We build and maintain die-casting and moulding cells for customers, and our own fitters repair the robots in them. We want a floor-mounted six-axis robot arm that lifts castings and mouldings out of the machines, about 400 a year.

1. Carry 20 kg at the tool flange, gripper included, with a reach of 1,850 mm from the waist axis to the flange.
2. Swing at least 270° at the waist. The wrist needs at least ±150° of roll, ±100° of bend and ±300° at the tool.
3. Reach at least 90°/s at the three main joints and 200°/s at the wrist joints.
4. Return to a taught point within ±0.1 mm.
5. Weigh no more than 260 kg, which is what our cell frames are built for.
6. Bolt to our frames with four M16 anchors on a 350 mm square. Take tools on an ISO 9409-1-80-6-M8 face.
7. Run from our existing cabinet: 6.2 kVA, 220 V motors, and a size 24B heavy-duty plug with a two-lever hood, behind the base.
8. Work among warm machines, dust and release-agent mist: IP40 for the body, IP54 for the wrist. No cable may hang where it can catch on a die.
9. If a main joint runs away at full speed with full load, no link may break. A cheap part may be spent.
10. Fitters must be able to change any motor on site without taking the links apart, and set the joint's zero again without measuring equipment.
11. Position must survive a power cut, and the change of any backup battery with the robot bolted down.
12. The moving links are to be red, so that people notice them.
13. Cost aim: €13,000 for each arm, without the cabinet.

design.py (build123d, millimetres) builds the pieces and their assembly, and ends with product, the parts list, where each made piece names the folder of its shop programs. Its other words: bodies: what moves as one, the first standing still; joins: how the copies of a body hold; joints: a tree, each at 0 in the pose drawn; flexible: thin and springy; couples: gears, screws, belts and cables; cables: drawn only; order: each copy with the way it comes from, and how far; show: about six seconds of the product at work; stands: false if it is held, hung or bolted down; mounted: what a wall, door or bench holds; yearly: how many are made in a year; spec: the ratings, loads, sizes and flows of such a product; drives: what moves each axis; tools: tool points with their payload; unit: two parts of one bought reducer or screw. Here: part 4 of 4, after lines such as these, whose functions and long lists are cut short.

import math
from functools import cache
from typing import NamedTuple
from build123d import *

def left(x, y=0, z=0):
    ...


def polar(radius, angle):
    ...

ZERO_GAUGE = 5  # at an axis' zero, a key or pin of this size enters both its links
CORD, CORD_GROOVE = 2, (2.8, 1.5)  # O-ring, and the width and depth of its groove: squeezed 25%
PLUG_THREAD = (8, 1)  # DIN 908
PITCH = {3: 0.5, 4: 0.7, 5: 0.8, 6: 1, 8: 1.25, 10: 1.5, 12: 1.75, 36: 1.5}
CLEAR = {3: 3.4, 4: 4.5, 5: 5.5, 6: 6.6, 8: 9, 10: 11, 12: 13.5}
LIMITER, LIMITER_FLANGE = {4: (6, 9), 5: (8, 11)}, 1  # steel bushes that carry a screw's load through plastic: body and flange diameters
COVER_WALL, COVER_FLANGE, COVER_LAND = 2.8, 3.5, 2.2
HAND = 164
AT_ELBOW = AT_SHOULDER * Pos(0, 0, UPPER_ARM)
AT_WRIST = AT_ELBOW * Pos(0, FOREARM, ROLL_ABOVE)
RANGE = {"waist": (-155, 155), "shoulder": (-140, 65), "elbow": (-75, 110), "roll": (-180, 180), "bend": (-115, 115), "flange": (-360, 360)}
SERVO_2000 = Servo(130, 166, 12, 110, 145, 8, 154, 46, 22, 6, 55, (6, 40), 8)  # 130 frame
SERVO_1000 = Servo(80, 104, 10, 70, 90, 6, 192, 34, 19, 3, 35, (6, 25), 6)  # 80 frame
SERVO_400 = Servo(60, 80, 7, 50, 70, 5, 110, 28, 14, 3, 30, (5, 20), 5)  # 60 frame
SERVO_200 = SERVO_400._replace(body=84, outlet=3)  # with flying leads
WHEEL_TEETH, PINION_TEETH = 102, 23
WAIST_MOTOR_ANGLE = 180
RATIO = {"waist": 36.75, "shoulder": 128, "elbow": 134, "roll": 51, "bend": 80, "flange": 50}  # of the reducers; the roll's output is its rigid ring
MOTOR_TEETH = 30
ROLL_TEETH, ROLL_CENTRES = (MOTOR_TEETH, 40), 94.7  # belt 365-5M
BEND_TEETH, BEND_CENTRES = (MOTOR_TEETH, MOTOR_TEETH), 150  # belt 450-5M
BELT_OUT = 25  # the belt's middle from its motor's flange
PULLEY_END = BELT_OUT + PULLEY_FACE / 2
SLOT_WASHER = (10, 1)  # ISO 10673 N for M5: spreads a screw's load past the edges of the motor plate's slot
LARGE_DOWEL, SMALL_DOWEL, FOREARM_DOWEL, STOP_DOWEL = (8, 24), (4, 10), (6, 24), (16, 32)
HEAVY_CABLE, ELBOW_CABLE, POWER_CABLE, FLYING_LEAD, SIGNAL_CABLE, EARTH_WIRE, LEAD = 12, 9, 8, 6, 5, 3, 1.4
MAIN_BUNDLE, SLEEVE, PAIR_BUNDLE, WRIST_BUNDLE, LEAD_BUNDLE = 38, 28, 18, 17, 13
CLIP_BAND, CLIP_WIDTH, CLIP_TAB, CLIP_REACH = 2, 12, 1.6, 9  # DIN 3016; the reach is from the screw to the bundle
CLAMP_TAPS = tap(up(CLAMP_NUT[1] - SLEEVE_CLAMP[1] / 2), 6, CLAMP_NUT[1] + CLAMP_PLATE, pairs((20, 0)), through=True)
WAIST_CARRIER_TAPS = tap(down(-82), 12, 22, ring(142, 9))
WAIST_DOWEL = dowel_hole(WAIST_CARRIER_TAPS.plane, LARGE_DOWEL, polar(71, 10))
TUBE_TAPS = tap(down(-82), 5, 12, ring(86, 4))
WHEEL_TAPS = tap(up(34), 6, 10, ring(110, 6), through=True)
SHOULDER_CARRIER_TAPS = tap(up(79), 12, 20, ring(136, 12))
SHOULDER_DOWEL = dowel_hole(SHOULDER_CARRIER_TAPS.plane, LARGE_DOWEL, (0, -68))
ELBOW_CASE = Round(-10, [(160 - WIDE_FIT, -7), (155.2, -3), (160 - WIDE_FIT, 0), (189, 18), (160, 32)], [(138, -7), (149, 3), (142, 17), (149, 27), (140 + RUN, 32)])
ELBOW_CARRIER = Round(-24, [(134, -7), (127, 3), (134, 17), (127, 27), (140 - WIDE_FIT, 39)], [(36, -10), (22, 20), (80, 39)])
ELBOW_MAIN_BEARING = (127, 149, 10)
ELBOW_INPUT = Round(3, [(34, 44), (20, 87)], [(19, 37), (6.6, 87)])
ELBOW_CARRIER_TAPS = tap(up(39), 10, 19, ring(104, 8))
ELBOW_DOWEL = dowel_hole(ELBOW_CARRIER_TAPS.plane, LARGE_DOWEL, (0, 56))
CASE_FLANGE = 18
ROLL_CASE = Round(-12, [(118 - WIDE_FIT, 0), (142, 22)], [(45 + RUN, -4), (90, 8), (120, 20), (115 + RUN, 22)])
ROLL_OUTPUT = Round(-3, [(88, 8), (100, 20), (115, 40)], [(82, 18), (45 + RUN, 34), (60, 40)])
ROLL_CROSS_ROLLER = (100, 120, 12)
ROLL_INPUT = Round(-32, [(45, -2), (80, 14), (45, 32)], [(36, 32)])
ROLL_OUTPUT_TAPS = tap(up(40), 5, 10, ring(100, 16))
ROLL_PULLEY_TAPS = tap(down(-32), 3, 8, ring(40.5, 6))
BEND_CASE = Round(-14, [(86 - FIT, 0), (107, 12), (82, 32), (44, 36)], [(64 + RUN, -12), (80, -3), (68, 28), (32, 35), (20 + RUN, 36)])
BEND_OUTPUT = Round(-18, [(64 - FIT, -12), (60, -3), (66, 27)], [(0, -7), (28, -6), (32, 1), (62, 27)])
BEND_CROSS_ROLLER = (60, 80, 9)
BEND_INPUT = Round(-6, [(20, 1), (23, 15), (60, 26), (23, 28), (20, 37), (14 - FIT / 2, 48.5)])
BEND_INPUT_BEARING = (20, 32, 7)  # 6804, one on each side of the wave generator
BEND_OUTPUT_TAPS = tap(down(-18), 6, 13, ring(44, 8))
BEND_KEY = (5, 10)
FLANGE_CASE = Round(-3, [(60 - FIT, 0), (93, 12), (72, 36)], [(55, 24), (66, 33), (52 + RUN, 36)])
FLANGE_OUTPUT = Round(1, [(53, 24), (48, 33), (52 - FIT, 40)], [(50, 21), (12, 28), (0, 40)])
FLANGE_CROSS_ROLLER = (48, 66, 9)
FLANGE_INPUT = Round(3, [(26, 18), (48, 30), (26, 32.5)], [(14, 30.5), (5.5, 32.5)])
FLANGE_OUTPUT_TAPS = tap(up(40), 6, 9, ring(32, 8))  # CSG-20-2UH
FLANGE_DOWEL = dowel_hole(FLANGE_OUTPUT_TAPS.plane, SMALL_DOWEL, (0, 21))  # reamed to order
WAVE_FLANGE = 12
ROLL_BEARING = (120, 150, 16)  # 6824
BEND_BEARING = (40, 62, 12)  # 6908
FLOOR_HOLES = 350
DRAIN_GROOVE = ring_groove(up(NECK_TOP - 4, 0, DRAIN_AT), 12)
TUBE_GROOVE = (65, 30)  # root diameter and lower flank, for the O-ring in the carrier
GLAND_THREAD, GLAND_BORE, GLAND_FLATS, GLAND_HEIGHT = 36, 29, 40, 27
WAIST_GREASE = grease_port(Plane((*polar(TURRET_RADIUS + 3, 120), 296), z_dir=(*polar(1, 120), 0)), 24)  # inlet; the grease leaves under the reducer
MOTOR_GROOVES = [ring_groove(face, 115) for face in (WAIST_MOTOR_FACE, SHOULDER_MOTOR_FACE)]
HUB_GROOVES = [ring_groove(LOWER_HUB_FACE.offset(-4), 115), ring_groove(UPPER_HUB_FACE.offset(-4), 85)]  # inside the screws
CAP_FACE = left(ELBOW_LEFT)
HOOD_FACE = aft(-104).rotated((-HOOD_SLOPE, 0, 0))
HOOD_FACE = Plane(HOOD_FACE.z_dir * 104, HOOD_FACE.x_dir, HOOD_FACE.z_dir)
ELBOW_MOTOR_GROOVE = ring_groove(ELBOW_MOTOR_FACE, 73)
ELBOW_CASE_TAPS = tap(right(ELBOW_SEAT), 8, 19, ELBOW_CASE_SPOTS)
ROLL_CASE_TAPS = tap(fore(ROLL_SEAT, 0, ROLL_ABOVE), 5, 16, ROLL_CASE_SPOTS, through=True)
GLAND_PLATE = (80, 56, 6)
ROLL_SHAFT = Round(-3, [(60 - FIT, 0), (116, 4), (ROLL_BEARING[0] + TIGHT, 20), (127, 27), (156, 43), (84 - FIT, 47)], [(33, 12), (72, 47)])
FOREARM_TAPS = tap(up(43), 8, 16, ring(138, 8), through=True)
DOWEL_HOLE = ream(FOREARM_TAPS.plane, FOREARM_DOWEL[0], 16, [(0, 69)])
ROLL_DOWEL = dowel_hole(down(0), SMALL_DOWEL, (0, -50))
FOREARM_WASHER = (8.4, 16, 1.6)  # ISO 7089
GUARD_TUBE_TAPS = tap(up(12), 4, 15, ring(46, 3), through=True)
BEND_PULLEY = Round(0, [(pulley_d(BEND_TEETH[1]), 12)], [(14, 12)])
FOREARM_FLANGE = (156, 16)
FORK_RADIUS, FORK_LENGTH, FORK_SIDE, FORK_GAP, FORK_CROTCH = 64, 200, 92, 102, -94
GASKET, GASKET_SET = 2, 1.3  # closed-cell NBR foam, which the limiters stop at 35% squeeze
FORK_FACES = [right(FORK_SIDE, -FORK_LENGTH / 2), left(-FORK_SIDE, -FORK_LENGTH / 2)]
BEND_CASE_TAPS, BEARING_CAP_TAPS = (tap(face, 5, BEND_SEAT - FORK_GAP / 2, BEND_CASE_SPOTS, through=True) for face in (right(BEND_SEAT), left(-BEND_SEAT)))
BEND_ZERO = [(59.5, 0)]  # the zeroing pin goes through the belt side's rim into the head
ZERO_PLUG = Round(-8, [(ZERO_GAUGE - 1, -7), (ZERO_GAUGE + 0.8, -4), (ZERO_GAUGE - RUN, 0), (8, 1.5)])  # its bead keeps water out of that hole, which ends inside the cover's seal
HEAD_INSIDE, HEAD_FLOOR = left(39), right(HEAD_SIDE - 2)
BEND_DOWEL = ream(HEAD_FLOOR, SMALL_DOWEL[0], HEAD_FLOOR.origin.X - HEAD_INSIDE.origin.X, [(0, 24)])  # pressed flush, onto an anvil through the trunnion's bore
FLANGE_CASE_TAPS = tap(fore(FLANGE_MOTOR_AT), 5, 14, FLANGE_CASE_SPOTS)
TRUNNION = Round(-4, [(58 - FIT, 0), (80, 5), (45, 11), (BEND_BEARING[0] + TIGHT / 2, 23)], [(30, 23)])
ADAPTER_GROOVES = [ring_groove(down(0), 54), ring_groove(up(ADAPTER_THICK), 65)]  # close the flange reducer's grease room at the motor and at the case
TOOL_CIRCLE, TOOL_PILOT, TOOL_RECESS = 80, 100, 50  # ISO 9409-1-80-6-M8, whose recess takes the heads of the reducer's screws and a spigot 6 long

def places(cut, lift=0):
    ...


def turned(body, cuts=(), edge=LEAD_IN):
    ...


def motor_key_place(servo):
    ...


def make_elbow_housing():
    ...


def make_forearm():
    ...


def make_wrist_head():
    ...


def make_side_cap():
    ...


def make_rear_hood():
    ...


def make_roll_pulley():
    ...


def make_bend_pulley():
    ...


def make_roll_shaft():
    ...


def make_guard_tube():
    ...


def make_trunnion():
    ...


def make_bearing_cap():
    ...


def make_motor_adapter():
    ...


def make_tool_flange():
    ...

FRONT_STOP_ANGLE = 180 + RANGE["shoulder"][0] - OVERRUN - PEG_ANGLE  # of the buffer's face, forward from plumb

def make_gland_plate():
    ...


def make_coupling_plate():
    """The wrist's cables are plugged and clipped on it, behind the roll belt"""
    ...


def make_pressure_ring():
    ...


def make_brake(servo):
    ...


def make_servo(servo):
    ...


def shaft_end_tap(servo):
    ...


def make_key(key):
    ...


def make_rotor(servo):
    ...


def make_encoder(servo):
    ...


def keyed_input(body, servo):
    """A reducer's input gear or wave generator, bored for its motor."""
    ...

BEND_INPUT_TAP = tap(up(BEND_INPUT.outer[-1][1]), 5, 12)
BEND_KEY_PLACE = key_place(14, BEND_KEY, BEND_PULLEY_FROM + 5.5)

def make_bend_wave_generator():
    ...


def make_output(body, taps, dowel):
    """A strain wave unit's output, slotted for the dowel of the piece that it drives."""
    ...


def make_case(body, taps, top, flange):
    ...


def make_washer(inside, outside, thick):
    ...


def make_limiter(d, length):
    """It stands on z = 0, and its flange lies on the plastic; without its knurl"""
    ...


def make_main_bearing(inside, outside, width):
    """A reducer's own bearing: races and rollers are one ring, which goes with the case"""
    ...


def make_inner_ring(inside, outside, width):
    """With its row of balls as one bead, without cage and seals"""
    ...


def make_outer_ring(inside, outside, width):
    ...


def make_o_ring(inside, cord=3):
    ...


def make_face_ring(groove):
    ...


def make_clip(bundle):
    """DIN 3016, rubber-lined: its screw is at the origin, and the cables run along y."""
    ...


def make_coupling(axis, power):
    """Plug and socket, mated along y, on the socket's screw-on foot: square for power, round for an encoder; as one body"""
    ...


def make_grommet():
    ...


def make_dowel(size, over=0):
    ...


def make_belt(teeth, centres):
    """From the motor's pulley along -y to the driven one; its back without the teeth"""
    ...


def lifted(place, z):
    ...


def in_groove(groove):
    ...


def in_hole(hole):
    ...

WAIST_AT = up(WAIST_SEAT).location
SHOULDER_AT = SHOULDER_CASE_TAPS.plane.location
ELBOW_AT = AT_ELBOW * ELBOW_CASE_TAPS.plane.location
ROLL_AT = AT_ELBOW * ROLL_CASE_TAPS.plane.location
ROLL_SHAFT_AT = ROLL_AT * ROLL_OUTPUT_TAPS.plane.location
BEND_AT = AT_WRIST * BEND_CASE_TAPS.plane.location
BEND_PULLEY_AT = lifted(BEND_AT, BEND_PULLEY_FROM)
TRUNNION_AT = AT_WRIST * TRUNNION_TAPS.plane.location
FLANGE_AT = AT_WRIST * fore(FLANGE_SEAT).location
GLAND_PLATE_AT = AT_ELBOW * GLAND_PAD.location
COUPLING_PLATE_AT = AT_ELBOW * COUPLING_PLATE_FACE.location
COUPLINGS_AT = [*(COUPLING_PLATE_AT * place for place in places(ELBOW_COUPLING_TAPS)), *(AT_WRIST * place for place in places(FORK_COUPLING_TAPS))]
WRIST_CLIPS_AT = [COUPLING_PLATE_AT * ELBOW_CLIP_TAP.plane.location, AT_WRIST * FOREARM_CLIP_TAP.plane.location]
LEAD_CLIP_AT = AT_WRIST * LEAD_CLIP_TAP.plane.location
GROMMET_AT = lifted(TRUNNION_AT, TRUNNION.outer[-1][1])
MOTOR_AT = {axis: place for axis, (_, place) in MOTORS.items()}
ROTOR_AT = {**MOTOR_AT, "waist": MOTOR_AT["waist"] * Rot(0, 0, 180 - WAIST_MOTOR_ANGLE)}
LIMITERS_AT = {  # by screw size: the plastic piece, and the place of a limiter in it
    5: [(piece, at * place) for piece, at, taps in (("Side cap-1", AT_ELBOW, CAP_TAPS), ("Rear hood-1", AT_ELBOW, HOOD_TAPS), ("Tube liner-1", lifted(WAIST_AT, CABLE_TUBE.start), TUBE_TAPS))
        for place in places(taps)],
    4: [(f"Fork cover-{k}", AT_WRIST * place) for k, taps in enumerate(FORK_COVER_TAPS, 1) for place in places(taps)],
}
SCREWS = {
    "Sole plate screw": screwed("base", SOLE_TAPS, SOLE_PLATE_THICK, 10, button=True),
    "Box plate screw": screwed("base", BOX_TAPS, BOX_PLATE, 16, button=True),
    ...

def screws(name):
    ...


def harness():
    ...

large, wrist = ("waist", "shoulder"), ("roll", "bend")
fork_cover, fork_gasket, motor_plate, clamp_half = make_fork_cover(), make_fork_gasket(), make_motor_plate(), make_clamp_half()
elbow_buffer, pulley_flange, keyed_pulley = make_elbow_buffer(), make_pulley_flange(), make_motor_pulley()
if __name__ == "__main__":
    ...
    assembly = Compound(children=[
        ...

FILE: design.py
        ELBOW_AT * make_case(ELBOW_CASE, ELBOW_CASE_TAPS, CASE_FLANGE, CASE_FLANGE),  # Elbow reducer case-1
        ELBOW_AT * turned(ELBOW_CARRIER, [ELBOW_CARRIER_TAPS, ELBOW_DOWEL]),  # Elbow reducer carrier-1
        *[lifted(ELBOW_AT, z) * make_main_bearing(*ELBOW_MAIN_BEARING) for _, z in ELBOW_CASE.inner[0:3:2]],  # Elbow main bearing
        ROTOR_AT["elbow"] * keyed_input(ELBOW_INPUT, SERVO_1000),  # Elbow reducer input-1
        lifted(ELBOW_AT, -5) * make_o_ring(ELBOW_CASE.outer[1][0]),  # Elbow O-ring-1

        AT_ELBOW * make_elbow_housing(),  # Elbow housing-1
        AT_ELBOW * in_groove(ELBOW_MOTOR_GROOVE) * make_face_ring(ELBOW_MOTOR_GROOVE),  # Elbow motor O-ring-1
        AT_ELBOW * CAP_FACE.location * make_side_cap(),  # Side cap-1
        AT_ELBOW * HOOD_FACE.location * make_rear_hood(),  # Rear hood-1
        GLAND_PLATE_AT * make_gland_plate(),  # Gland plate-1
        COUPLING_PLATE_AT * make_coupling_plate(),  # Coupling plate-1
        COUPLINGS_AT[0] * make_coupling("bend", True),  # Bend power connector-1
        COUPLINGS_AT[1] * make_coupling("bend", False),  # Bend encoder connector-1
        *[place * make_coupling("flange", True) for place in COUPLINGS_AT[2::2]],  # Flange power connector
        *[place * make_coupling("flange", False) for place in COUPLINGS_AT[3::2]],  # Flange encoder connector
        *[place * make_clip(WRIST_BUNDLE) for place in WRIST_CLIPS_AT],  # Wrist cable clip

        ROLL_AT * make_case(ROLL_CASE, ROLL_CASE_TAPS, 22, 22),  # Roll reducer case-1
        ROLL_AT * make_output(ROLL_OUTPUT, ROLL_OUTPUT_TAPS, ROLL_DOWEL),  # Roll reducer output-1
        lifted(ROLL_AT, ROLL_CASE.inner[1][1]) * make_main_bearing(*ROLL_CROSS_ROLLER),  # Roll crossed roller bearing-1
        ROLL_AT * turned(ROLL_INPUT, [ROLL_PULLEY_TAPS]),  # Roll wave generator-1
        lifted(ROLL_AT, ROLL_INPUT.start) * make_roll_pulley(),  # Roll pulley-1
        lifted(MOTOR_AT["roll"], BELT_OUT) * make_belt(ROLL_TEETH, ROLL_CENTRES),  # Roll belt-1
        ROLL_SHAFT_AT * make_roll_shaft(),  # Roll shaft-1
        lifted(ROLL_SHAFT_AT, ROLL_SHAFT.outer[1][1]) * make_inner_ring(*ROLL_BEARING),  # Roll bearing inner ring-1
        lifted(ROLL_SHAFT_AT, ROLL_SHAFT.outer[1][1]) * make_outer_ring(*ROLL_BEARING),  # Roll bearing outer ring-1
        ROLL_SHAFT_AT * GUARD_TUBE_TAPS.plane.location * make_guard_tube(),  # Guard tube-1

        ROLL_SHAFT_AT * places(DOWEL_HOLE, -FOREARM_DOWEL[1] / 2)[0] * make_dowel(FOREARM_DOWEL),  # Forearm dowel-1
        *[ROLL_SHAFT_AT * place * make_washer(*FOREARM_WASHER) for place in places(FOREARM_TAPS, FOREARM_FLANGE[1])],  # Forearm washer
        AT_WRIST * make_forearm(),  # Forearm-1
        AT_WRIST * left(FORK_GAP / 2, *BEND_ZERO[0]).location * turned(ZERO_PLUG),  # Zeroing hole plug-1
        *[AT_WRIST * face.location * fork_gasket for face in FORK_FACES],  # Fork gasket
        *[AT_WRIST * face.offset(GASKET_SET).location * fork_cover for face in FORK_FACES],  # Fork cover
        BEND_AT * make_case(BEND_CASE, BEND_CASE_TAPS, WAVE_FLANGE, WAVE_FLANGE),  # Bend reducer case-1
        BEND_AT * make_output(BEND_OUTPUT, BEND_OUTPUT_TAPS, BEND_DOWEL),  # Bend reducer output-1
        lifted(BEND_AT, BEND_CASE.inner[0][1]) * make_main_bearing(*BEND_CROSS_ROLLER),  # Bend crossed roller bearing-1
        BEND_AT * make_bend_wave_generator(),  # Bend wave generator-1
        *[lifted(BEND_AT, z) * make_main_bearing(*BEND_INPUT_BEARING) for z in (BEND_INPUT.start, BEND_CASE.inner[2][1])],  # Bend input bearing
        BEND_AT * BEND_KEY_PLACE * make_key(BEND_KEY),  # Bend pulley key-1
        BEND_PULLEY_AT * make_bend_pulley(),  # Bend pulley-1
        *[ROTOR_AT[axis] * keyed_pulley for axis in wrist],  # Motor pulley
        *[place * pulley_flange for place in (*(lifted(ROTOR_AT[axis], PULLEY_END) for axis in wrist), lifted(BEND_PULLEY_AT, BEND_PULLEY.outer[0][1]))],  # Pulley flange
        lifted(MOTOR_AT["bend"], BELT_OUT) * Rot(0, 0, 180) * make_belt(BEND_TEETH, BEND_CENTRES),  # Bend belt-1
        AT_WRIST * BEARING_CAP_TAPS.plane.location * make_bearing_cap(),  # Bearing cap-1
        lifted(TRUNNION_AT, TRUNNION.outer[2][1]) * make_inner_ring(*BEND_BEARING),  # Bend bearing inner ring-1
        lifted(TRUNNION_AT, TRUNNION.outer[2][1]) * make_outer_ring(*BEND_BEARING),  # Bend bearing outer ring-1
        TRUNNION_AT * make_trunnion(),  # Trunnion-1
        GROMMET_AT * make_grommet(),  # Trunnion grommet-1
        LEAD_CLIP_AT * make_clip(LEAD_BUNDLE),  # Lead clip-1

        AT_WRIST * make_wrist_head(),  # Wrist head-1
        MOTOR_AT["flange"] * make_motor_adapter(),  # Motor adapter-1
        MOTOR_AT["flange"] * in_groove(ADAPTER_GROOVES[0]) * make_face_ring(ADAPTER_GROOVES[0]),  # Flange motor O-ring-1
        MOTOR_AT["flange"] * in_groove(ADAPTER_GROOVES[1]) * make_face_ring(ADAPTER_GROOVES[1]),  # Flange case O-ring-1
        AT_WRIST * HEAD_INSIDE.location * make_pressure_ring(),  # Pressure ring-1
        FLANGE_AT * make_case(FLANGE_CASE, FLANGE_CASE_TAPS, WAVE_FLANGE, WAVE_FLANGE),  # Flange reducer case-1
        FLANGE_AT * turned(FLANGE_OUTPUT, [FLANGE_OUTPUT_TAPS, FLANGE_DOWEL]),  # Flange reducer output-1
        lifted(FLANGE_AT, FLANGE_CASE.inner[0][1]) * make_main_bearing(*FLANGE_CROSS_ROLLER),  # Flange crossed roller bearing-1
        ROTOR_AT["flange"] * keyed_input(FLANGE_INPUT, SERVO_200),  # Flange wave generator-1
        FLANGE_AT * FLANGE_OUTPUT_TAPS.plane.location * make_tool_flange(),  # Tool flange-1

        *[at * in_hole(hole) * make_dowel(LARGE_DOWEL) for at, hole in ((WAIST_AT, WAIST_DOWEL), (SHOULDER_AT, SHOULDER_DOWEL), (ELBOW_AT, ELBOW_DOWEL))],  # Carrier dowel
        *[at * in_hole(hole) * make_dowel(SMALL_DOWEL) for at, hole in ((ROLL_SHAFT_AT, ROLL_DOWEL), (AT_WRIST, BEND_DOWEL), (FLANGE_AT, FLANGE_DOWEL))],  # Output dowel
        *[place * make_limiter(5, COVER_FLANGE) for _, place in LIMITERS_AT[5]],  # Compression limiter M5
        *[place * make_limiter(4, COVER_FLANGE + GASKET_SET) for _, place in LIMITERS_AT[4]],  # Compression limiter M4

        *[MOTOR_AT[axis] * make_servo(SERVO_2000) for axis in large],  # Servo motor 2 kW
        *[ROTOR_AT[axis] * make_rotor(SERVO_2000) for axis in large],  # Rotor 2 kW
        *[MOTOR_AT[axis] * make_brake(SERVO_2000) for axis in large],  # Brake 2 kW
        *[MOTOR_AT[axis] * make_encoder(SERVO_2000) for axis in large],  # Encoder 2 kW
        *[ROTOR_AT[axis] * motor_key_place(SERVO_2000) * make_key(SERVO_2000.key) for axis in large],  # Shaft key 6x40
        MOTOR_AT["elbow"] * make_servo(SERVO_1000),  # Servo motor 1 kW-1
        ROTOR_AT["elbow"] * make_rotor(SERVO_1000),  # Rotor 1 kW-1
        MOTOR_AT["elbow"] * make_brake(SERVO_1000),  # Brake 1 kW-1
        MOTOR_AT["elbow"] * make_encoder(SERVO_1000),  # Encoder 1 kW-1
        ROTOR_AT["elbow"] * motor_key_place(SERVO_1000) * make_key(SERVO_1000.key),  # Shaft key 6x25-1
        *[MOTOR_AT[axis] * make_servo(SERVO_400) for axis in wrist],  # Servo motor 400 W
        *[ROTOR_AT[axis] * make_rotor(SERVO_400) for axis in wrist],  # Rotor 400 W
        *[MOTOR_AT[axis] * make_brake(SERVO_400) for axis in wrist],  # Brake 400 W
        *[MOTOR_AT[axis] * make_encoder(SERVO_400) for axis in wrist],  # Encoder 400 W
        *[MOTOR_AT[axis] * motor_plate for axis in wrist],  # Motor plate
        MOTOR_AT["flange"] * make_servo(SERVO_200),  # Servo motor 200 W-1
        ROTOR_AT["flange"] * make_rotor(SERVO_200),  # Rotor 200 W-1
        MOTOR_AT["flange"] * make_brake(SERVO_200),  # Brake 200 W-1
        MOTOR_AT["flange"] * make_encoder(SERVO_200),  # Encoder 200 W-1
        *[ROTOR_AT[axis] * motor_key_place(SERVO_400) * make_key(SERVO_400.key) for axis in (*wrist, "flange")],  # Shaft key 5x20

        *screws("Sole plate screw"),  # Sole plate screw
        *screws("Box plate screw"),  # Box plate screw
        *screws("Connector plate screw"),  # Connector plate screw
        *screws("Connector screw"),  # Connector screw
        *screws("Base earth screw"),  # Base earth screw
        *screws("Board screw"),  # Board screw
        *screws("Holder screw"),  # Holder screw
        *screws("Base clip screw"),  # Base clip screw
        *screws("Waist carrier screw"),  # Waist carrier screw
        *screws("Tube screw"),  # Tube screw
        *screws("Gear screw"),  # Gear screw
        *screws("Pinion screw"),  # Pinion screw
        *screws("Waist case screw"),  # Waist case screw
        *screws("Waist motor screw"),  # Waist motor screw
        *screws("Stop pin screw"),  # Stop pin screw
        *screws("Shoulder case screw"),  # Shoulder case screw
        *screws("Shoulder motor screw"),  # Shoulder motor screw
        *screws("Stop block screw"),  # Stop block screw
        *screws("Front buffer screw"),  # Front buffer screw
        *screws("Rear buffer screw"),  # Rear buffer screw
        *screws("Rib plate screw"),  # Rib plate screw
        *screws("Shelf screw"),  # Shelf screw
        *screws("Guard screw"),  # Guard screw
        *screws("Shoulder input screw"),  # Shoulder input screw
        *screws("Shoulder carrier screw"),  # Shoulder carrier screw
        *screws("Elbow carrier screw"),  # Elbow carrier screw
        *screws("Sleeve clamp screw"),  # Sleeve clamp screw
        *screws("Arm earth screw"),  # Arm earth screw
        *screws("Front lug screw"),  # Front lug screw
        *screws("Rear lug screw"),  # Rear lug screw
        *screws("Elbow input screw"),  # Elbow input screw
        *screws("Elbow case screw"),  # Elbow case screw
        *screws("Elbow motor screw"),  # Elbow motor screw
        *screws("Roll case screw"),  # Roll case screw
        *screws("Roll motor screw"),  # Roll motor screw
        *screws("Roll plate screw"),  # Roll plate screw
        *screws("Gland plate screw"),  # Gland plate screw
        *screws("Coupling plate screw"),  # Coupling plate screw
        *screws("Elbow coupling screw"),  # Elbow coupling screw
        *screws("Elbow clip screw"),  # Elbow clip screw
        *screws("Side cap screw"),  # Side cap screw
        *screws("Hood screw"),  # Hood screw
        *screws("Roll motor pulley screw"),  # Roll motor pulley screw
        *screws("Roll pulley screw"),  # Roll pulley screw
        *screws("Roll shaft screw"),  # Roll shaft screw
        *screws("Guard tube screw"),  # Guard tube screw
        *screws("Forearm screw"),  # Forearm screw
        *screws("Bend case screw"),  # Bend case screw
        *screws("Bearing cap screw"),  # Bearing cap screw
        *screws("Bend motor screw"),  # Bend motor screw
        *screws("Bend plate screw"),  # Bend plate screw
        *screws("Forearm clip screw"),  # Forearm clip screw
        *screws("Fork coupling screw"),  # Fork coupling screw
        *screws("Lead clip screw"),  # Lead clip screw
        *screws("Belt cover screw"),  # Belt cover screw
        *screws("Cable cover screw"),  # Cable cover screw
        *screws("Bend motor pulley screw"),  # Bend motor pulley screw
        *screws("Bend pulley screw"),  # Bend pulley screw
        *screws("Head screw"),  # Head screw
        *screws("Trunnion screw"),  # Trunnion screw
        *screws("Flange motor screw"),  # Flange motor screw
        *screws("Flange case screw"),  # Flange case screw
        *screws("Flange input screw"),  # Flange input screw
        *screws("Tool flange screw"),  # Tool flange screw
    ])


# ---------------------------------------------------------------- product

X, Y, Z = (1, 0, 0), (0, 1, 0), (0, 0, 1)
LEFT, AFT, DOWN = (-1, 0, 0), (0, -1, 0), (0, 0, -1)
RED, BLACK, GLOSS, AMBER = "#e8161c paint", "#1c1c1e paint", "#0c0c0e plastic", "#c8701c plastic"
# The aluminium links are A356-T6, solution treated and aged by the foundry before they are machined; named without the temper
IRON, CAST_ALLOY, ALLOY, C45, GEAR_STEEL, PLATE_STEEL = "ductile iron", "aluminium A356", "aluminium 6061-T6", "steel C45", "case-hardening steel 16MnCr5", "mild steel S235"

MADE = {
    "Base": (IRON, BLACK), "Turret": (IRON, RED), "Upper arm": (IRON, RED),
    "Elbow housing": (CAST_ALLOY, RED), "Forearm": (CAST_ALLOY, RED), "Wrist head": (CAST_ALLOY, RED),
    "Side cap": ("ABS", GLOSS), "Rear hood": ("ABS", GLOSS), "Fork cover": ("ABS", GLOSS), "Battery holder": ("PA12", "grey plastic"),
    "Cable tube": (C45, "blackened steel"), "Waist gear": (GEAR_STEEL, "steel"), "Waist pinion": (GEAR_STEEL, "steel"),
    "Stop pin": ("alloy steel 42CrMo4", "blackened steel"), "Stop block": (C45, "blackened steel"), "Roll shaft": (C45, "blackened steel"),
    "Trunnion": (C45, "blackened steel"), "Tool flange": (C45, "blackened steel"), "Guard tube": ("acetal (POM)", "white plastic"),
    "Bearing cap": (ALLOY, "aluminium"), "Motor adapter": (ALLOY, "aluminium"),
    "Roll pulley": (ALLOY, "aluminium"), "Tube liner": ("acetal (POM)", "black plastic"),
    "Box plate": (PLATE_STEEL, BLACK), "Connector plate": (PLATE_STEEL, BLACK), "Gland plate": (PLATE_STEEL, RED),
    "Cable shelf": (PLATE_STEEL, BLACK), "Cable guard": (PLATE_STEEL, BLACK), "Motor plate": (PLATE_STEEL, "zinc steel"),
    "Pulley flange": (PLATE_STEEL, "zinc steel"), "Coupling plate": (PLATE_STEEL, "zinc steel"), "Pressure ring": (C45, "zinc steel"), "Rib plate": (PLATE_STEEL, RED),
    "Waist buffer": ("TPU", "black rubber"), "Shoulder buffer": ("TPU", AMBER), "Elbow buffer": ("TPU", AMBER), "Fork gasket": ("foam", "black rubber"),
    "Pinion washer": (C45, "steel"), "Sole plate": (PLATE_STEEL, BLACK), "Front buffer": ("TPU", "black rubber"), "Connector lid": ("TPE", "#1c1c1e plastic"),
    "Battery board": ("FR4", "green plastic"),
}


def tapped(*cuts):
    return [{"male": False, "d": cut.size, "pitch": cut.pitch, "from": tuple(a.position), "to": tuple(b.position)}
            for cut in cuts for a, b in zip(places(cut), places(cut, -cut.depth))]


def stud(d, pitch, length):
    return [{"male": True, "d": d, "pitch": pitch, "from": [0, 0, 0], "to": [0, 0, -length]}]


def bought(name, grams, finish="steel", material="steel", threads=()):
    return {"bought": name, "grams": grams, "finish": finish, "material": material, **({"threads": threads} if threads else {})}


def unit(name, parts):
    """The parts of one bought reducer or bearing: piece, grams, tapped holes."""
    return {piece: bought(name, grams, threads=tapped(*taps)) for piece, grams, *taps in parts}


def servo_unit(power, ratings, servo, stator, rotor, brake, encoder):
    name = f"AC servo motor {power} 220 V, {ratings}, 17-bit multi-turn absolute encoder, shaft seal"
    return {f"Servo motor {power}": bought(name, stator, "#262628 paint", "aluminium"), f"Rotor {power}": bought(name, rotor, threads=tapped(shaft_end_tap(servo))),
            f"Brake {power}": bought(name, brake, "#262628 paint"), f"Encoder {power}": bought(name, encoder, "#262628 paint", "aluminium")}


def each(name, count=None):
    return [f"{name}-{k + 1}" for k in range(count or len(SCREWS[name].places))]


def copies(*names):
    """A name without a number is its first copy."""
    return [name if name.rpartition("-")[2].isdigit() else f"{name}-1" for name in names]


def motor(power, k=1):
    return f"Servo motor {power}-{k}", f"Brake {power}-{k}", f"Encoder {power}-{k}"


def servo_parts(power, k=1):
    return *motor(power, k), f"Rotor {power}-{k}"


def bearing(name, k=1):
    return f"{name} bearing inner ring-{k}", f"{name} bearing outer ring-{k}"


def put(way, travel, *names):
    return {"put": [name if name[0] == "@" else copies(name)[0] for name in names], "from": way, "travel": travel}


def first(*names):
    return {"put": copies(*names)}


def stretch(name):
    return {"put": copies(name), "in_place": "wound"}


def drive(name):
    row = SCREWS[name]
    return put(tuple(Plane(row.places[0]).z_dir), row.length + 2, *each(name))


def group(name, *steps):
    return {"group": name, "steps": list(steps)}


LIMITED = {f"Compression limiter M{d}-{k}": piece for d, row in LIMITERS_AT.items() for k, (piece, _) in enumerate(row, 1)}


def limiters(*names):
    return [limiter for limiter, piece in LIMITED.items() if piece in copies(*names)]


def put_limited(way, travel, name):
    """The limiters are pressed into the piece on the bench."""
    label = f"{name.lower()} with limiters"
    return group(label, first(name), put(way, travel, *limiters(name))), put(way, travel, f"@{label}")


def hinge(name, on, moves, place, axis):
    return {"name": name, "type": "hinge", "on": on, "moves": moves, "at": tuple(place.position), "axis": axis, **({"range": RANGE[name]} if name in RANGE else {})}


ELBOW_COUPLINGS = copies("Bend power connector", "Bend encoder connector", "Flange power connector", "Flange encoder connector")
FORK_COUPLINGS = ["Flange power connector-2", "Flange encoder connector-2"]
BODIES = {
    "base": copies("Base"),
    "turret": copies("Turret", "Waist reducer case", *each("Waist main bearing", 2), "Waist O-ring", "Centre bearing outer ring-2", "Tube lip seal", "Stop pin", "Stop block",
                     "Stop block dowel", "Shoulder buffer", "Front buffer", "Cable shelf", *each("Shelf cable tie", 2), "Cable guard", "Rib plate", "Cable gland",
                     "Grease plug-2", "Grease plug-3", "Shoulder reducer case",
                     *each("Shoulder main bearing", 2), "Shoulder O-ring", *each("Motor O-ring", 2), "Waist buffer", *motor("2 kW"), *motor("2 kW", 2)),
    "waist input": copies("Waist reducer input", "Waist gear", *each("Centre bearing inner ring", 2)),
    "waist rotor": copies("Rotor 2 kW", "Shaft key 6x40", "Waist pinion", "Pinion washer"),
    "shoulder rotor": copies("Rotor 2 kW-2", "Shaft key 6x40-2", "Shoulder reducer input"),
    "upper arm": copies("Upper arm", "Shoulder reducer carrier", "Elbow reducer carrier", *each("Sleeve clamp plate", 2), *each("Elbow buffer", 2), *each("Grease plug", 8)[4:],
                        "Lower hub O-ring", "Upper hub O-ring", *each("Sleeve clamp half", 4), "Earth lug-2", "Carrier dowel-2", "Carrier dowel-3"),
    "elbow": copies("Elbow housing", "Elbow reducer case", *each("Elbow main bearing", 2), "Elbow O-ring", "Side cap", "Rear hood", "Gland plate", "Cable gland-2", "Grease plug-4",
                    "Elbow motor O-ring", "Roll reducer case", "Roll crossed roller bearing", "Roll bearing outer ring", "Roll belt", "Motor plate", *motor("1 kW"), *motor("400 W"),
                    "Coupling plate", *ELBOW_COUPLINGS, "Wrist cable clip", *limiters("Side cap", "Rear hood")),
    "elbow rotor": copies("Rotor 1 kW", "Shaft key 6x25", "Elbow reducer input"),
    "roll input": copies("Roll wave generator", "Roll pulley"),
    "roll rotor": copies("Rotor 400 W", "Shaft key 5x20", "Motor pulley", "Pulley flange"),
    "forearm": copies("Forearm", "Roll reducer output", "Roll shaft", "Roll bearing inner ring", "Guard tube", "Forearm dowel", *each("Fork gasket", 2), *each("Fork cover", 2), "Bend reducer case",
                      "Bend crossed roller bearing", "Bend belt", "Bearing cap", "Bend bearing outer ring", "Motor plate-2", *motor("400 W", 2), "Bend input bearing-2",
                      "Output dowel", *each("Forearm washer", 8), *FORK_COUPLINGS, "Wrist cable clip-2", "Lead clip", "Zeroing hole plug", *limiters(*each("Fork cover", 2))),
    "bend input": copies("Bend wave generator", "Bend pulley key", "Bend pulley", "Pulley flange-3"),
    "bend rotor": copies("Rotor 400 W-2", "Shaft key 5x20-2", "Motor pulley-2", "Pulley flange-2"),
    "head": copies("Wrist head", "Bend reducer output", "Trunnion", "Bend bearing inner ring", "Motor adapter", "Flange reducer case", "Flange crossed roller bearing", *motor("200 W"),
                   "Bend input bearing", "Output dowel-2", "Pressure ring", "Trunnion grommet", "Flange motor O-ring", "Flange case O-ring"),
    "flange rotor": copies("Rotor 200 W", "Shaft key 5x20-3", "Flange wave generator"),
    "flange": copies("Flange reducer output", "Tool flange", "Output dowel-3"),
}

ORDER = [
    first("Base"),  # on an open stand, for the work from below
    put(Z, 10, "Drain O-ring"), put(Y, 20, "Grease plug"),
    # Waist: built into the upturned turret, then set on the base
    group("waist",
          first("Turret"), put(DOWN, 90, "Tube lip seal"),
          group("waist reducer",
                first("Waist reducer case", "Waist reducer carrier", *each("Waist main bearing", 2)), stretch("Waist O-ring"), put(DOWN, 20, "Carrier dowel"),
                group("centre gear", first("Waist reducer input"), put(Z, 50, "Waist gear"), drive("Gear screw"), put(DOWN, 20, *bearing("Centre")), put(Z, 20, *bearing("Centre", 2))),
                put(Z, 40, "@centre gear")),
          put(DOWN, 100, "@waist reducer"), drive("Waist case screw"),
          group("tube", first("Cable tube"), stretch("Tube O-ring")), put(DOWN, 180, "@tube"), *put_limited(DOWN, 190, "Tube liner"), drive("Tube screw"),
          group("stop pin", first("Stop pin"), put(Z, 100, "Waist buffer")), put(DOWN, 140, "@stop pin"), drive("Stop pin screw")),
    put(Z, 100, "@waist"), drive("Waist carrier screw"), put(DOWN, 20, "Earth lug"), drive("Base earth screw"),
    put(LEFT, 15, "Cable shelf"), drive("Shelf screw"), put(LEFT, 30, "Cable guard"), drive("Guard screw"),
    put(LEFT, 20, "Grease plug-2"), put(tuple(WAIST_GREASE.plane.z_dir), 20, "Grease plug-3"),
    put(X, 20, "Rib plate"), drive("Rib plate screw"), put(X, 20, "Cable gland"),
    put(Z, 10, "Motor O-ring"), put(LEFT, 10, "Motor O-ring-2"),
    group("waist motor", first(*servo_parts("2 kW")), put((*polar(1, WAIST_MOTOR_ANGLE), 0), 10, "Shaft key 6x40"), put(DOWN, 60, "Waist pinion"),
          put(DOWN, 50, "Pinion washer"), drive("Pinion screw")),
    put(Z, 110, "@waist motor"), drive("Waist motor screw"),
    # Shoulder
    put(Z, 20, "Shoulder buffer"), drive("Rear buffer screw"),
    group("shoulder reducer", first("Shoulder reducer case", "Shoulder reducer carrier", *each("Shoulder main bearing", 2)), stretch("Shoulder O-ring"), put(X, 20, "Carrier dowel-2")),
    put(X, 60, "@shoulder reducer"), drive("Shoulder case screw"),
    group("front stop", first("Stop block"), put((0, *polar(1, FRONT_STOP_ANGLE)), 20, "Front buffer"), drive("Front buffer screw")),
    put(X, 40, "Stop block dowel"), put(X, 60, "@front stop"), drive("Stop block screw"),
    group("shoulder motor", first(*servo_parts("2 kW", 2)), put(Y, 10, "Shaft key 6x40-2"), put(X, 60, "Shoulder reducer input"), drive("Shoulder input screw")),
    put(LEFT, 140, "@shoulder motor"), drive("Shoulder motor screw"),
    group("upper arm", first("Upper arm"), put(LEFT, 10, "Lower hub O-ring", "Upper hub O-ring"),
          # The clamps go in round the sleeve, which the cables are drawn through later
          *({"put": [f"Sleeve clamp plate-{k}", f"Sleeve clamp half-{2 * k - 1}", f"Sleeve clamp half-{2 * k}"], "path": [(0, 0, way), (70, 0, 0)]} for k, way in ((1, -70), (2, 70)))),
    put(X, 80, "@upper arm"), drive("Shoulder carrier screw"), put(X, 20, *each("Grease plug", 8)[4:]),
    put(Y, 20, "Elbow buffer"), drive("Front lug screw"), put(AFT, 20, "Elbow buffer-2"), drive("Rear lug screw"),
    # Elbow, with both its drives
    group("elbow",
          first("Elbow housing"), put(LEFT, 160, "Elbow motor O-ring"),
          group("elbow reducer", first("Elbow reducer case", "Elbow reducer carrier", *each("Elbow main bearing", 2)), stretch("Elbow O-ring"), put(X, 20, "Carrier dowel-3")),
          put(X, 70, "@elbow reducer"), drive("Elbow case screw"),
          group("elbow motor", first(*servo_parts("1 kW")), put(AFT, 10, "Shaft key 6x25"), put(X, 40, "Elbow reducer input"), drive("Elbow input screw")),
          put(LEFT, 250, "@elbow motor"), drive("Elbow motor screw"), put(AFT, 20, "Grease plug-4"),
          group("roll reducer", first("Roll reducer case", "Roll reducer output", "Roll crossed roller bearing", "Roll wave generator"),
                put(AFT, 20, "Roll pulley"), drive("Roll pulley screw")),
          put(Y, 120, "@roll reducer"), drive("Roll case screw"),
          group("roll shaft", first("Roll shaft"), put(AFT, 10, "Output dowel"), put(AFT, 30, *bearing("Roll")), put(Y, 20, "Forearm dowel")),
          put(Y, 40, "@roll shaft"), drive("Roll shaft screw"), put(Y, 150, "Guard tube"), drive("Guard tube screw"),
          group("roll motor", first(*servo_parts("400 W")), put(Y, 40, "Motor plate"), drive("Roll motor screw"), put(LEFT, 10, "Shaft key 5x20"),
                put(Y, 40, "Motor pulley"), put(Y, 10, "Pulley flange"), drive("Roll motor pulley screw")),
          put(AFT, 200, "@roll motor"), stretch("Roll belt"), drive("Roll plate screw"),
          group("couplings", first("Coupling plate"), put(LEFT, 20, *ELBOW_COUPLINGS), drive("Elbow coupling screw")),
          {"put": ["@couplings"], "path": [(-10, 0, 0), (0, -220, 0)]}, drive("Coupling plate screw"),
          put(X, 20, "Gland plate"), drive("Gland plate screw"), put(X, 20, "Cable gland-2")),
    put(LEFT, 60, "@elbow"), drive("Elbow carrier screw"),
    put(X, 50, "Earth lug-2"), drive("Arm earth screw"),
    # Forearm and wrist
    group("forearm",
          first("Forearm"), put(LEFT, 20, "Zeroing hole plug"), group("head", first("Wrist head"), put(X, 10, "Output dowel-2")), put(Y, 130, "@head"),
          put(X, 70, "Bend reducer case", "Bend reducer output", "Bend crossed roller bearing", "Bend wave generator", *each("Bend input bearing", 2)),
          drive("Bend case screw"), put(LEFT, 140, "Pressure ring"), drive("Head screw"),
          put(LEFT, 60, "Trunnion"), drive("Trunnion screw"), put(LEFT, 40, *bearing("Bend")), put(LEFT, 40, "Bearing cap"), drive("Bearing cap screw"),
          group("flange motor", first(*servo_parts("200 W")), put(Z, 10, "Shaft key 5x20-3"), put(Y, 40, "Flange motor O-ring"), put(Y, 40, "Motor adapter"), drive("Flange motor screw"),
                put(Y, 40, "Flange wave generator"), drive("Flange input screw"), put(Y, 30, "Flange case O-ring")),
          # The motor's leads go ahead of it, and out through the trunnion
          put(Y, 130, "@flange motor"),
          group("flange reducer", first("Flange reducer case", "Flange reducer output", "Flange crossed roller bearing"), put(Y, 10, "Output dowel-3")),
          put(Y, 40, "@flange reducer"), drive("Flange case screw"), put(Y, 20, "Tool flange"), drive("Tool flange screw"), put(LEFT, 50, "Trunnion grommet"),
          group("bend motor", first(*servo_parts("400 W", 2)), put(X, 40, "Motor plate-2"), drive("Bend motor screw"), put(DOWN, 10, "Shaft key 5x20-2"),
                put(X, 40, "Motor pulley-2"), put(X, 10, "Pulley flange-2"), drive("Bend motor pulley screw")),
          put(X, 170, "@bend motor"), put(Y, 10, "Bend pulley key"), put(X, 20, "Bend pulley"),
          # The belt is hung on the motor's pulley, and slides onto the other before that has its flange
          stretch("Bend belt"), put(X, 10, "Pulley flange-3"), drive("Bend pulley screw"), drive("Bend plate screw"),
          put(LEFT, 40, *FORK_COUPLINGS), drive("Fork coupling screw"), put(LEFT, 30, "Lead clip"), drive("Lead clip screw"),
          put(LEFT, 80, "Wrist cable clip-2"), drive("Forearm clip screw")),
    put(Y, 40, "@forearm"),
    *({"put": [copy for copy, (_, v) in zip(each(name, 8), FOREARM_TAPS.spots) if v * way > 0], "path": [(0, 34, 0), (0, 0, 120 * way)]}
      for name in ("Forearm washer", "Forearm screw") for way in (1, -1)),
    # Ties, clips, battery, connector and covers, once the harness is in
    *({"put": [name], "in_place": "tied"} for name in each("Shelf cable tie", 2)), drive("Sleeve clamp screw"),
    put(DOWN, 110, "Base cable clip"), drive("Base clip screw"), put(LEFT, 160, "Wrist cable clip"), drive("Elbow clip screw"),
    put(AFT, 70, "Battery board"), drive("Board screw"), put(AFT, 70, "Battery holder"), drive("Holder screw"), put(AFT, 70, *each("Encoder cell", 3)),
    put(AFT, 20, "Box plate"), drive("Box plate screw"), put(AFT, 20, "Connector plate"), drive("Connector plate screw"),
    put(AFT, 40, "Connector"), drive("Connector screw"), put(AFT, 20, "Connector lid"), put(DOWN, 20, "Sole plate"), drive("Sole plate screw"),
    put(X, 30, "Fork gasket"), *put_limited(X, 40, "Fork cover"), drive("Belt cover screw"),
    put(LEFT, 30, "Fork gasket-2"), *put_limited(LEFT, 40, "Fork cover-2"), drive("Cable cover screw"),
    *put_limited(LEFT, 100, "Side cap"), drive("Side cap screw"), *put_limited(tuple(HOOD_FACE.z_dir), 70, "Rear hood"), drive("Hood screw"),
]

product = {
    "name": "Six-axis industrial robot arm, 20 kg",
    "yearly": 400,
    "pieces": {
        **{name: {"folder": name.lower().replace(" ", "_"), "material": material, "finish": finish} for name, (material, finish) in MADE.items()},
        **{name: {"bought": f"{'ISO7380' if row.button else 'ISO4762'} M{row.d}x{row.length} {10.9 if row.button else '12.9 zinc flake ISO 10683'} with nylon locking patch DIN 267-28", "finish": "zinc steel"}
           for name, row in SCREWS.items() if not row.washer},
        **{name: bought(f"socket cap screw with captive washer ISO 10644, M{row.d}x{row.length} 10.9 zinc flake ISO 10683 with nylon locking patch DIN 267-28", 4, "zinc steel",
                        threads=stud(row.d, PITCH[row.d], row.length - SLOT_WASHER[1])) for name, row in SCREWS.items() if row.washer},
        **servo_unit("2 kW", "130 frame, 9.55 N m, 28.6 N m peak, 10 A, 2000 rpm, 3000 at most, 24 V brake 16 N m", SERVO_2000, 5700, 2300, 1400, 400),
        **servo_unit("1 kW", "80 frame, 4 N m, 12 N m peak, 4.4 A, 2500 rpm, 3000 at most, 24 V brake 5 N m", SERVO_1000, 2800, 1200, 700, 200),
        **servo_unit("400 W", "60 frame, 1.27 N m, 3.8 N m peak, 2.8 A, 3000 rpm, 5000 at most, 24 V brake 1.5 N m", SERVO_400, 950, 400, 350, 100),
        **servo_unit("200 W", "60 frame, 0.64 N m, 1.9 N m peak, 1.6 A, 3000 rpm, 5000 at most, 24 V brake 1.5 N m", SERVO_200, 650, 300, 350, 100),
        # 128:1 and 134:1 need first stages made to order; the stock units of these sizes have 111:1 and 121:1
        **unit("hollow cycloidal reducer of the RV-100C size, 36.75:1, 980 N m, with main bearings", [
            ("Waist reducer case", 8200), ("Waist reducer carrier", 9500, WAIST_CARRIER_TAPS, TUBE_TAPS), ("Waist main bearing", 900), ("Waist reducer input", 1500, WHEEL_TAPS)]),
        **unit("cycloidal reducer of the RV-110E size, 128:1, 1078 N m, with main bearings", [
            ("Shoulder reducer case", 5400), ("Shoulder reducer carrier", 10000, SHOULDER_CARRIER_TAPS), ("Shoulder main bearing", 1000), ("Shoulder reducer input", 620)]),
        **unit("cycloidal reducer of the RV-40E size, 134:1, 412 N m, with main bearings", [
            ("Elbow reducer case", 2500), ("Elbow reducer carrier", 6000, ELBOW_CARRIER_TAPS), ("Elbow main bearing", 350), ("Elbow reducer input", 300)]),
        **unit("hollow strain wave reducer SHG-32-50-2UH, with crossed roller bearing, output slotted for a 4 mm dowel", [
            ("Roll reducer case", 1700), ("Roll reducer output", 1700, ROLL_OUTPUT_TAPS), ("Roll crossed roller bearing", 350), ("Roll wave generator", 750, ROLL_PULLEY_TAPS)]),
        **unit("sealed strain wave reducer of the CSG-25-80 size, 82 N m, 178 N m peak, with input shaft in two ball bearings and crossed roller bearing, output slotted for a 4 mm dowel", [
            ("Bend reducer case", 950), ("Bend reducer output", 420, BEND_OUTPUT_TAPS), ("Bend crossed roller bearing", 150), ("Bend wave generator", 300, BEND_INPUT_TAP),
            ("Bend input bearing", 18)]),
        **unit("strain wave reducer CSG-20-50-2UH, with crossed roller bearing, output reamed for a 4 mm dowel", [
            ("Flange reducer case", 520), ("Flange reducer output", 250, FLANGE_OUTPUT_TAPS), ("Flange crossed roller bearing", 90), ("Flange wave generator", 120)]),
        **unit("ball bearing 6816, 80 x 100 x 10", [("Centre bearing inner ring", 70), ("Centre bearing outer ring", 80)]),
        **unit("sealed ball bearing 6824-2RS, 120 x 150 x 16", [("Roll bearing inner ring", 250), ("Roll bearing outer ring", 290)]),
        **unit("sealed ball bearing 6908-2RS C3, 40 x 62 x 12", [("Bend bearing inner ring", 50), ("Bend bearing outer ring", 60)]),
        "Waist O-ring": bought("O-ring 207 x 3 NBR", 6, "black rubber", "rubber NBR"),
        "Shoulder O-ring": bought("O-ring 203 x 3 NBR", 6, "black rubber", "rubber NBR"),
        "Elbow O-ring": bought("O-ring 155 x 3 NBR", 4, "black rubber", "rubber NBR"),
        **{f"{name} O-ring": bought(f"O-ring {inside} x {CORD} NBR", 1, "black rubber", "rubber NBR") for name, inside in (
            ("Tube", TUBE_GROOVE[0]), ("Motor", MOTOR_GROOVES[0].size - CORD), ("Elbow motor", ELBOW_MOTOR_GROOVE.size - CORD),
            ("Lower hub", HUB_GROOVES[0].size - CORD), ("Upper hub", HUB_GROOVES[1].size - CORD), ("Drain", DRAIN_GROOVE.size - CORD),
            ("Flange motor", ADAPTER_GROOVES[0].size - CORD), ("Flange case", ADAPTER_GROOVES[1].size - CORD))},
        "Shelf cable tie": {**bought("cable tie 4.8 x 200", 1, "black plastic", "PA6"), "flexible": True},
        **{f"Sleeve clamp {part}": bought(f"hose clamp DIN 3015-1, group 4, elastomer halves for {SLEEVE} mm, with nut plate", *words) for part, *words in (
            ("half", 22, "black rubber", "TPE"), ("plate", 48, "zinc steel", "steel", tapped(CLAMP_TAPS)))},
        **{name: bought(f"rubber-lined cable clamp DIN 3016, {bundle} x {CLIP_WIDTH}", grams, "zinc steel") for name, bundle, grams in (
            ("Base cable clip", MAIN_BUNDLE, 18), ("Wrist cable clip", WRIST_BUNDLE, 9), ("Lead clip", LEAD_BUNDLE, 8))},
        **{f"{axis} {line} connector": bought(f"{kind}, coding {code}, plug and socket with screw-on foot", 10, f"{colour} plastic", "PA6 V0")
           for axis, code, colour in (("Bend", "A", "white"), ("Flange", "B", "black"))
           for line, kind in (("power", "square latched in-line connector, 6 contacts 600 V 9.5 A with leading earth"),
                              ("encoder", "round screened push-pull in-line connector, 8 contacts 30 V 2 A"))},
        "Trunnion grommet": bought(f"split two-hole cable grommet for a 30 mm bore, cables of {FLYING_LEAD} and {SIGNAL_CABLE} mm", 15, "black rubber", "rubber NBR"),
        "Zeroing hole plug": bought(f"push-in sealing plug for a {ZERO_GAUGE} mm hole, NBR", 0.3, "black rubber", "rubber NBR"),
        "Earth lug": bought("ring terminal DIN 46234 5-2.5, tinned copper", 1, "zinc steel", "copper"),
        "Tube lip seal": bought("radial lip seal 68 x 85 x 8 NBR", 25, "black rubber", "rubber NBR"),
        "Roll belt": bought("toothed belt HTD 365-5M-9", 14, "black rubber", "rubber CR"),
        "Bend belt": bought("toothed belt HTD 450-5M-9", 17, "black rubber", "rubber CR"),
        "Motor pulley": bought(f"timing pulley HTD {MOTOR_TEETH}-5M-09 with hub and one flange, bore 14 H7, keyway DIN 6885", 62, "aluminium", "aluminium"),
        "Bend pulley": bought(f"timing pulley HTD {BEND_TEETH[1]}-5M-09, plain, bore 14 H7, keyway DIN 6885", 44, "aluminium", "aluminium"),
        "Shaft key 6x40": bought("parallel key DIN 6885 A 6 x 6 x 40", 11),
        "Shaft key 6x25": bought("parallel key DIN 6885 A 6 x 6 x 25", 7),
        "Shaft key 5x20": bought("parallel key DIN 6885 A 5 x 5 x 20", 4),
        "Bend pulley key": bought("parallel key DIN 6885 A 5 x 5 x 10", 2),
        **{f"{name} dowel": {"bought": "ISO2338 {}x{}".format(*size)} for name, size in (("Forearm", FOREARM_DOWEL), ("Carrier", LARGE_DOWEL), ("Output", SMALL_DOWEL))},
        "Stop block dowel": bought("hardened dowel pin ISO 8734, {} m6 x {}".format(*STOP_DOWEL), 50),
        "Forearm washer": {"bought": "ISO7089 M8 300 HV", "finish": "zinc steel"},
        **{f"Compression limiter M{d}": bought(f"flanged compression limiter for M{d}, knurled steel, {CLEAR[d]} x {LIMITER[d][0]} x {length:g}", 1, "zinc steel")
           for d, length in ((5, COVER_FLANGE), (4, COVER_FLANGE + GASKET_SET))},
        "Grease plug": bought("screw plug DIN 908 M8 x 1, thread coated with sealant", 5, "zinc steel", threads=stud(*PLUG_THREAD, 8)),
        "Cable gland": bought(f"cable gland M{GLAND_THREAD} x 1.5 for a {SLEEVE} mm sleeve, nickel-plated brass, split insert", 110, "chrome", "brass",
                              stud(GLAND_THREAD, PITCH[GLAND_THREAD], GLAND_PLATE[2])),
        "Connector": bought("heavy-duty modular bulkhead connector, size 24B, four pegs for a two-lever hood, keyed: 8 power contacts 690 V 40 A, 16 power contacts 400 V 16 A, "
                            "12 brake contacts 10 A, 36 signal contacts and earth", 480, BLACK, "aluminium"),
        "Encoder cell": bought("lithium thionyl chloride primary cell ER14505 3.6 V with leads and plug", 19, "orange plastic"),
    },
    "bodies": {body: [*names, *(copy for name, row in SCREWS.items() if row.body == body for copy in each(name))] for body, names in BODIES.items()},
    "joins": [
        *([ring_, "Waist reducer input-1", "press"] for ring_ in each("Centre bearing inner ring", 2)),
        ["Roll bearing inner ring-1", "Roll shaft-1", "press"], ["Bend bearing inner ring-1", "Trunnion-1", "press"],
        ["Tube lip seal-1", "Turret-1", "press"], ["Trunnion grommet-1", "Trunnion-1", "press"], ["Stop block dowel-1", "Turret-1", "press"],
        ["Zeroing hole plug-1", "Forearm-1", "press"],
        *([dowel, f"{axis} reducer carrier-1", "press"] for dowel, axis in zip(each("Carrier dowel", 3), ("Waist", "Shoulder", "Elbow"))),
        *([dowel, piece, "press"] for dowel, piece in zip(each("Output dowel", 3), copies("Roll shaft", "Wrist head", "Flange reducer output"))),
        *([tie, "Cable shelf-1", "tie"] for tie in each("Shelf cable tie", 2)),
        *([limiter, piece, "press"] for limiter, piece in LIMITED.items()),
        ["Forearm dowel-1", "Roll shaft-1", "press"], ["Connector lid-1", "Connector-1", "snap"], *([cell, "Battery holder-1", "snap"] for cell in each("Encoder cell", 3)),
    ],
    "joints": [
        hinge("waist", "base", "turret", WAIST_AT, Z),
        hinge("shoulder", "turret", "upper arm", SHOULDER_AT, X),
        hinge("elbow", "upper arm", "elbow", ELBOW_AT, X),
        hinge("roll", "elbow", "forearm", ROLL_AT, Y),
        hinge("bend", "forearm", "head", AT_WRIST, X),
        hinge("flange", "head", "flange", FLANGE_AT, Y),
        hinge("waist input", "turret", "waist input", WAIST_AT, Z),
        hinge("waist rotor", "turret", "waist rotor", MOTOR_AT["waist"], Z),
        hinge("shoulder rotor", "turret", "shoulder rotor", MOTOR_AT["shoulder"], X),
        hinge("elbow rotor", "elbow", "elbow rotor", MOTOR_AT["elbow"], X),
        hinge("roll input", "elbow", "roll input", ROLL_AT, Y),
        hinge("roll rotor", "elbow", "roll rotor", MOTOR_AT["roll"], Y),
        hinge("bend input", "forearm", "bend input", BEND_AT, X),
        hinge("bend rotor", "forearm", "bend rotor", MOTOR_AT["bend"], X),
        hinge("flange rotor", "head", "flange rotor", MOTOR_AT["flange"], Y),
    ],
    "couples": [
        {"follows": "waist input", "drive": "waist", "ratio": -RATIO["waist"], "between": copies("Waist reducer input", "Waist reducer carrier"), "unit": True},
        {"follows": "waist rotor", "drive": "waist input", "ratio": -WHEEL_TEETH / PINION_TEETH, "between": copies("Waist pinion", "Waist gear")},
        {"follows": "shoulder rotor", "drive": "shoulder", "ratio": RATIO["shoulder"], "between": copies("Shoulder reducer input", "Shoulder reducer carrier"), "unit": True},
        {"follows": "elbow rotor", "drive": "elbow", "ratio": -RATIO["elbow"], "between": copies("Elbow reducer input", "Elbow reducer carrier"), "unit": True},
        {"follows": "roll input", "drive": "roll", "ratio": RATIO["roll"], "between": copies("Roll wave generator", "Roll reducer output"), "unit": True},
        {"follows": "roll rotor", "drive": "roll input", "between": copies("Motor pulley", "Roll pulley"), "belt": "Roll belt-1"},
        {"follows": "bend input", "drive": "bend", "ratio": -RATIO["bend"], "between": copies("Bend wave generator", "Bend reducer output"), "unit": True},
        {"follows": "bend rotor", "drive": "bend input", "between": copies("Motor pulley-2", "Bend pulley"), "belt": "Bend belt-1"},
        {"follows": "flange rotor", "drive": "flange", "ratio": -RATIO["flange"], "between": copies("Flange wave generator", "Flange reducer output"), "unit": True},
    ],
    # With 20 kg stretched out, the brakes hold about twice the weight's torque at shoulder and elbow
    # Torques are the lesser of what the motor gives through its gearing (85% cycloidal, 75% strain wave) and what the reducer bears; top speeds are for short moves
    "drives": [{"joint": joint, "by": [f"Servo motor {power}", f"Rotor {power}"], "rated": rated, "peak": peak, "speed": speed, "brake": True} for joint, power, rated, peak, speed in (
        ("waist", "2 kW-1", 980, 2450, 110.2), ("shoulder", "2 kW-2", 1040, 2695, 140.5), ("elbow", "1 kW-1", 412, 1029, 133.9),
        ("roll", "400 W-1", 63, 188, 272.7), ("bend", "400 W-2", 76, 178, 240), ("flange", "200 W-1", 24, 70, 375))],
    "tools": [{"on": "Tool flange-1", "at": tuple((AT_WRIST * Pos(0, HAND, 0)).position), "payload_kg": 20}],
    # Supply, all from the cabinet (6.2 kVA; amplifiers, brake relays and the two-channel stop circuit are there) through the base's connector:
    #   motor rails, 3 x 220 V and earth from one amplifier each, in screened torsion cables (360 degrees a metre) that also hold the brake's pair:
    #     waist and shoulder 10 A (30 A peak) on 40 A contacts, in 12 mm cables of 4 x 2.5 + 2 x 0.5 mm2
    #     elbow 4.4 A (13 A) on 16 A contacts, in a 9 mm cable of 4 x 1 + 2 x 0.25 mm2
    #     roll and bend 2.8 A (8.4 A), flange 1.6 A (4.8 A) on 16 A contacts, in 8 mm cables of 4 x 0.75 + 2 x 0.25 mm2; the last two through 9.5 A in-line connectors
    #     at the ends of their ranges the waist twists them by 280 and the roll by 315 degrees a metre
    #   brake rail, 24 V 3.5 A, a relay output for each brake, on 10 A contacts: the pair in that motor's power cable; the stop button drops it and the amplifiers
    #   encoder rail, 5 V 0.9 A, with an RS-485 pair to each amplifier: a shielded 5 mm cable to each encoder
    #   backup rail, 3.6 V 0.3 mA, from three cells through the battery board: joins the encoder cables at the connector
    #   earth, from the connector's earth contact: a core to each motor's frame, and a wire each to the base and the upper arm, which carry no motor
    "cables": harness(),
    "order": ORDER,
    "show": [
        {"move": {"waist": 60, "shoulder": -40, "elbow": 15, "bend": -65}, "seconds": 1.3},
        {"move": {"shoulder": -62, "elbow": 12, "bend": -40, "flange": 90}, "seconds": 0.8},
        {"move": {"shoulder": 10, "elbow": 20, "roll": 90, "bend": 40}, "seconds": 1.1},
        {"move": {"waist": -110, "shoulder": -45, "elbow": -10, "roll": -90, "bend": -75, "flange": -270}, "seconds": 1.9},
        {"move": dict.fromkeys(RANGE, 0), "seconds": 1.4},
    ],
    "stands": False,
    "mounted": ["Base-1"],
    # "watts" is the cabinet's 6.2 kVA, "volts" the motors', and "ip" the body's (the wrist is IP54)
    "spec": {"grams": 230000, "volts": 220, "watts": 6200, "ip": 40, "mates": [["Tool flange-1", f"PCD {TOOL_CIRCLE}"], ["Base-1", f"holes {FLOOR_HOLES}"]]},
}
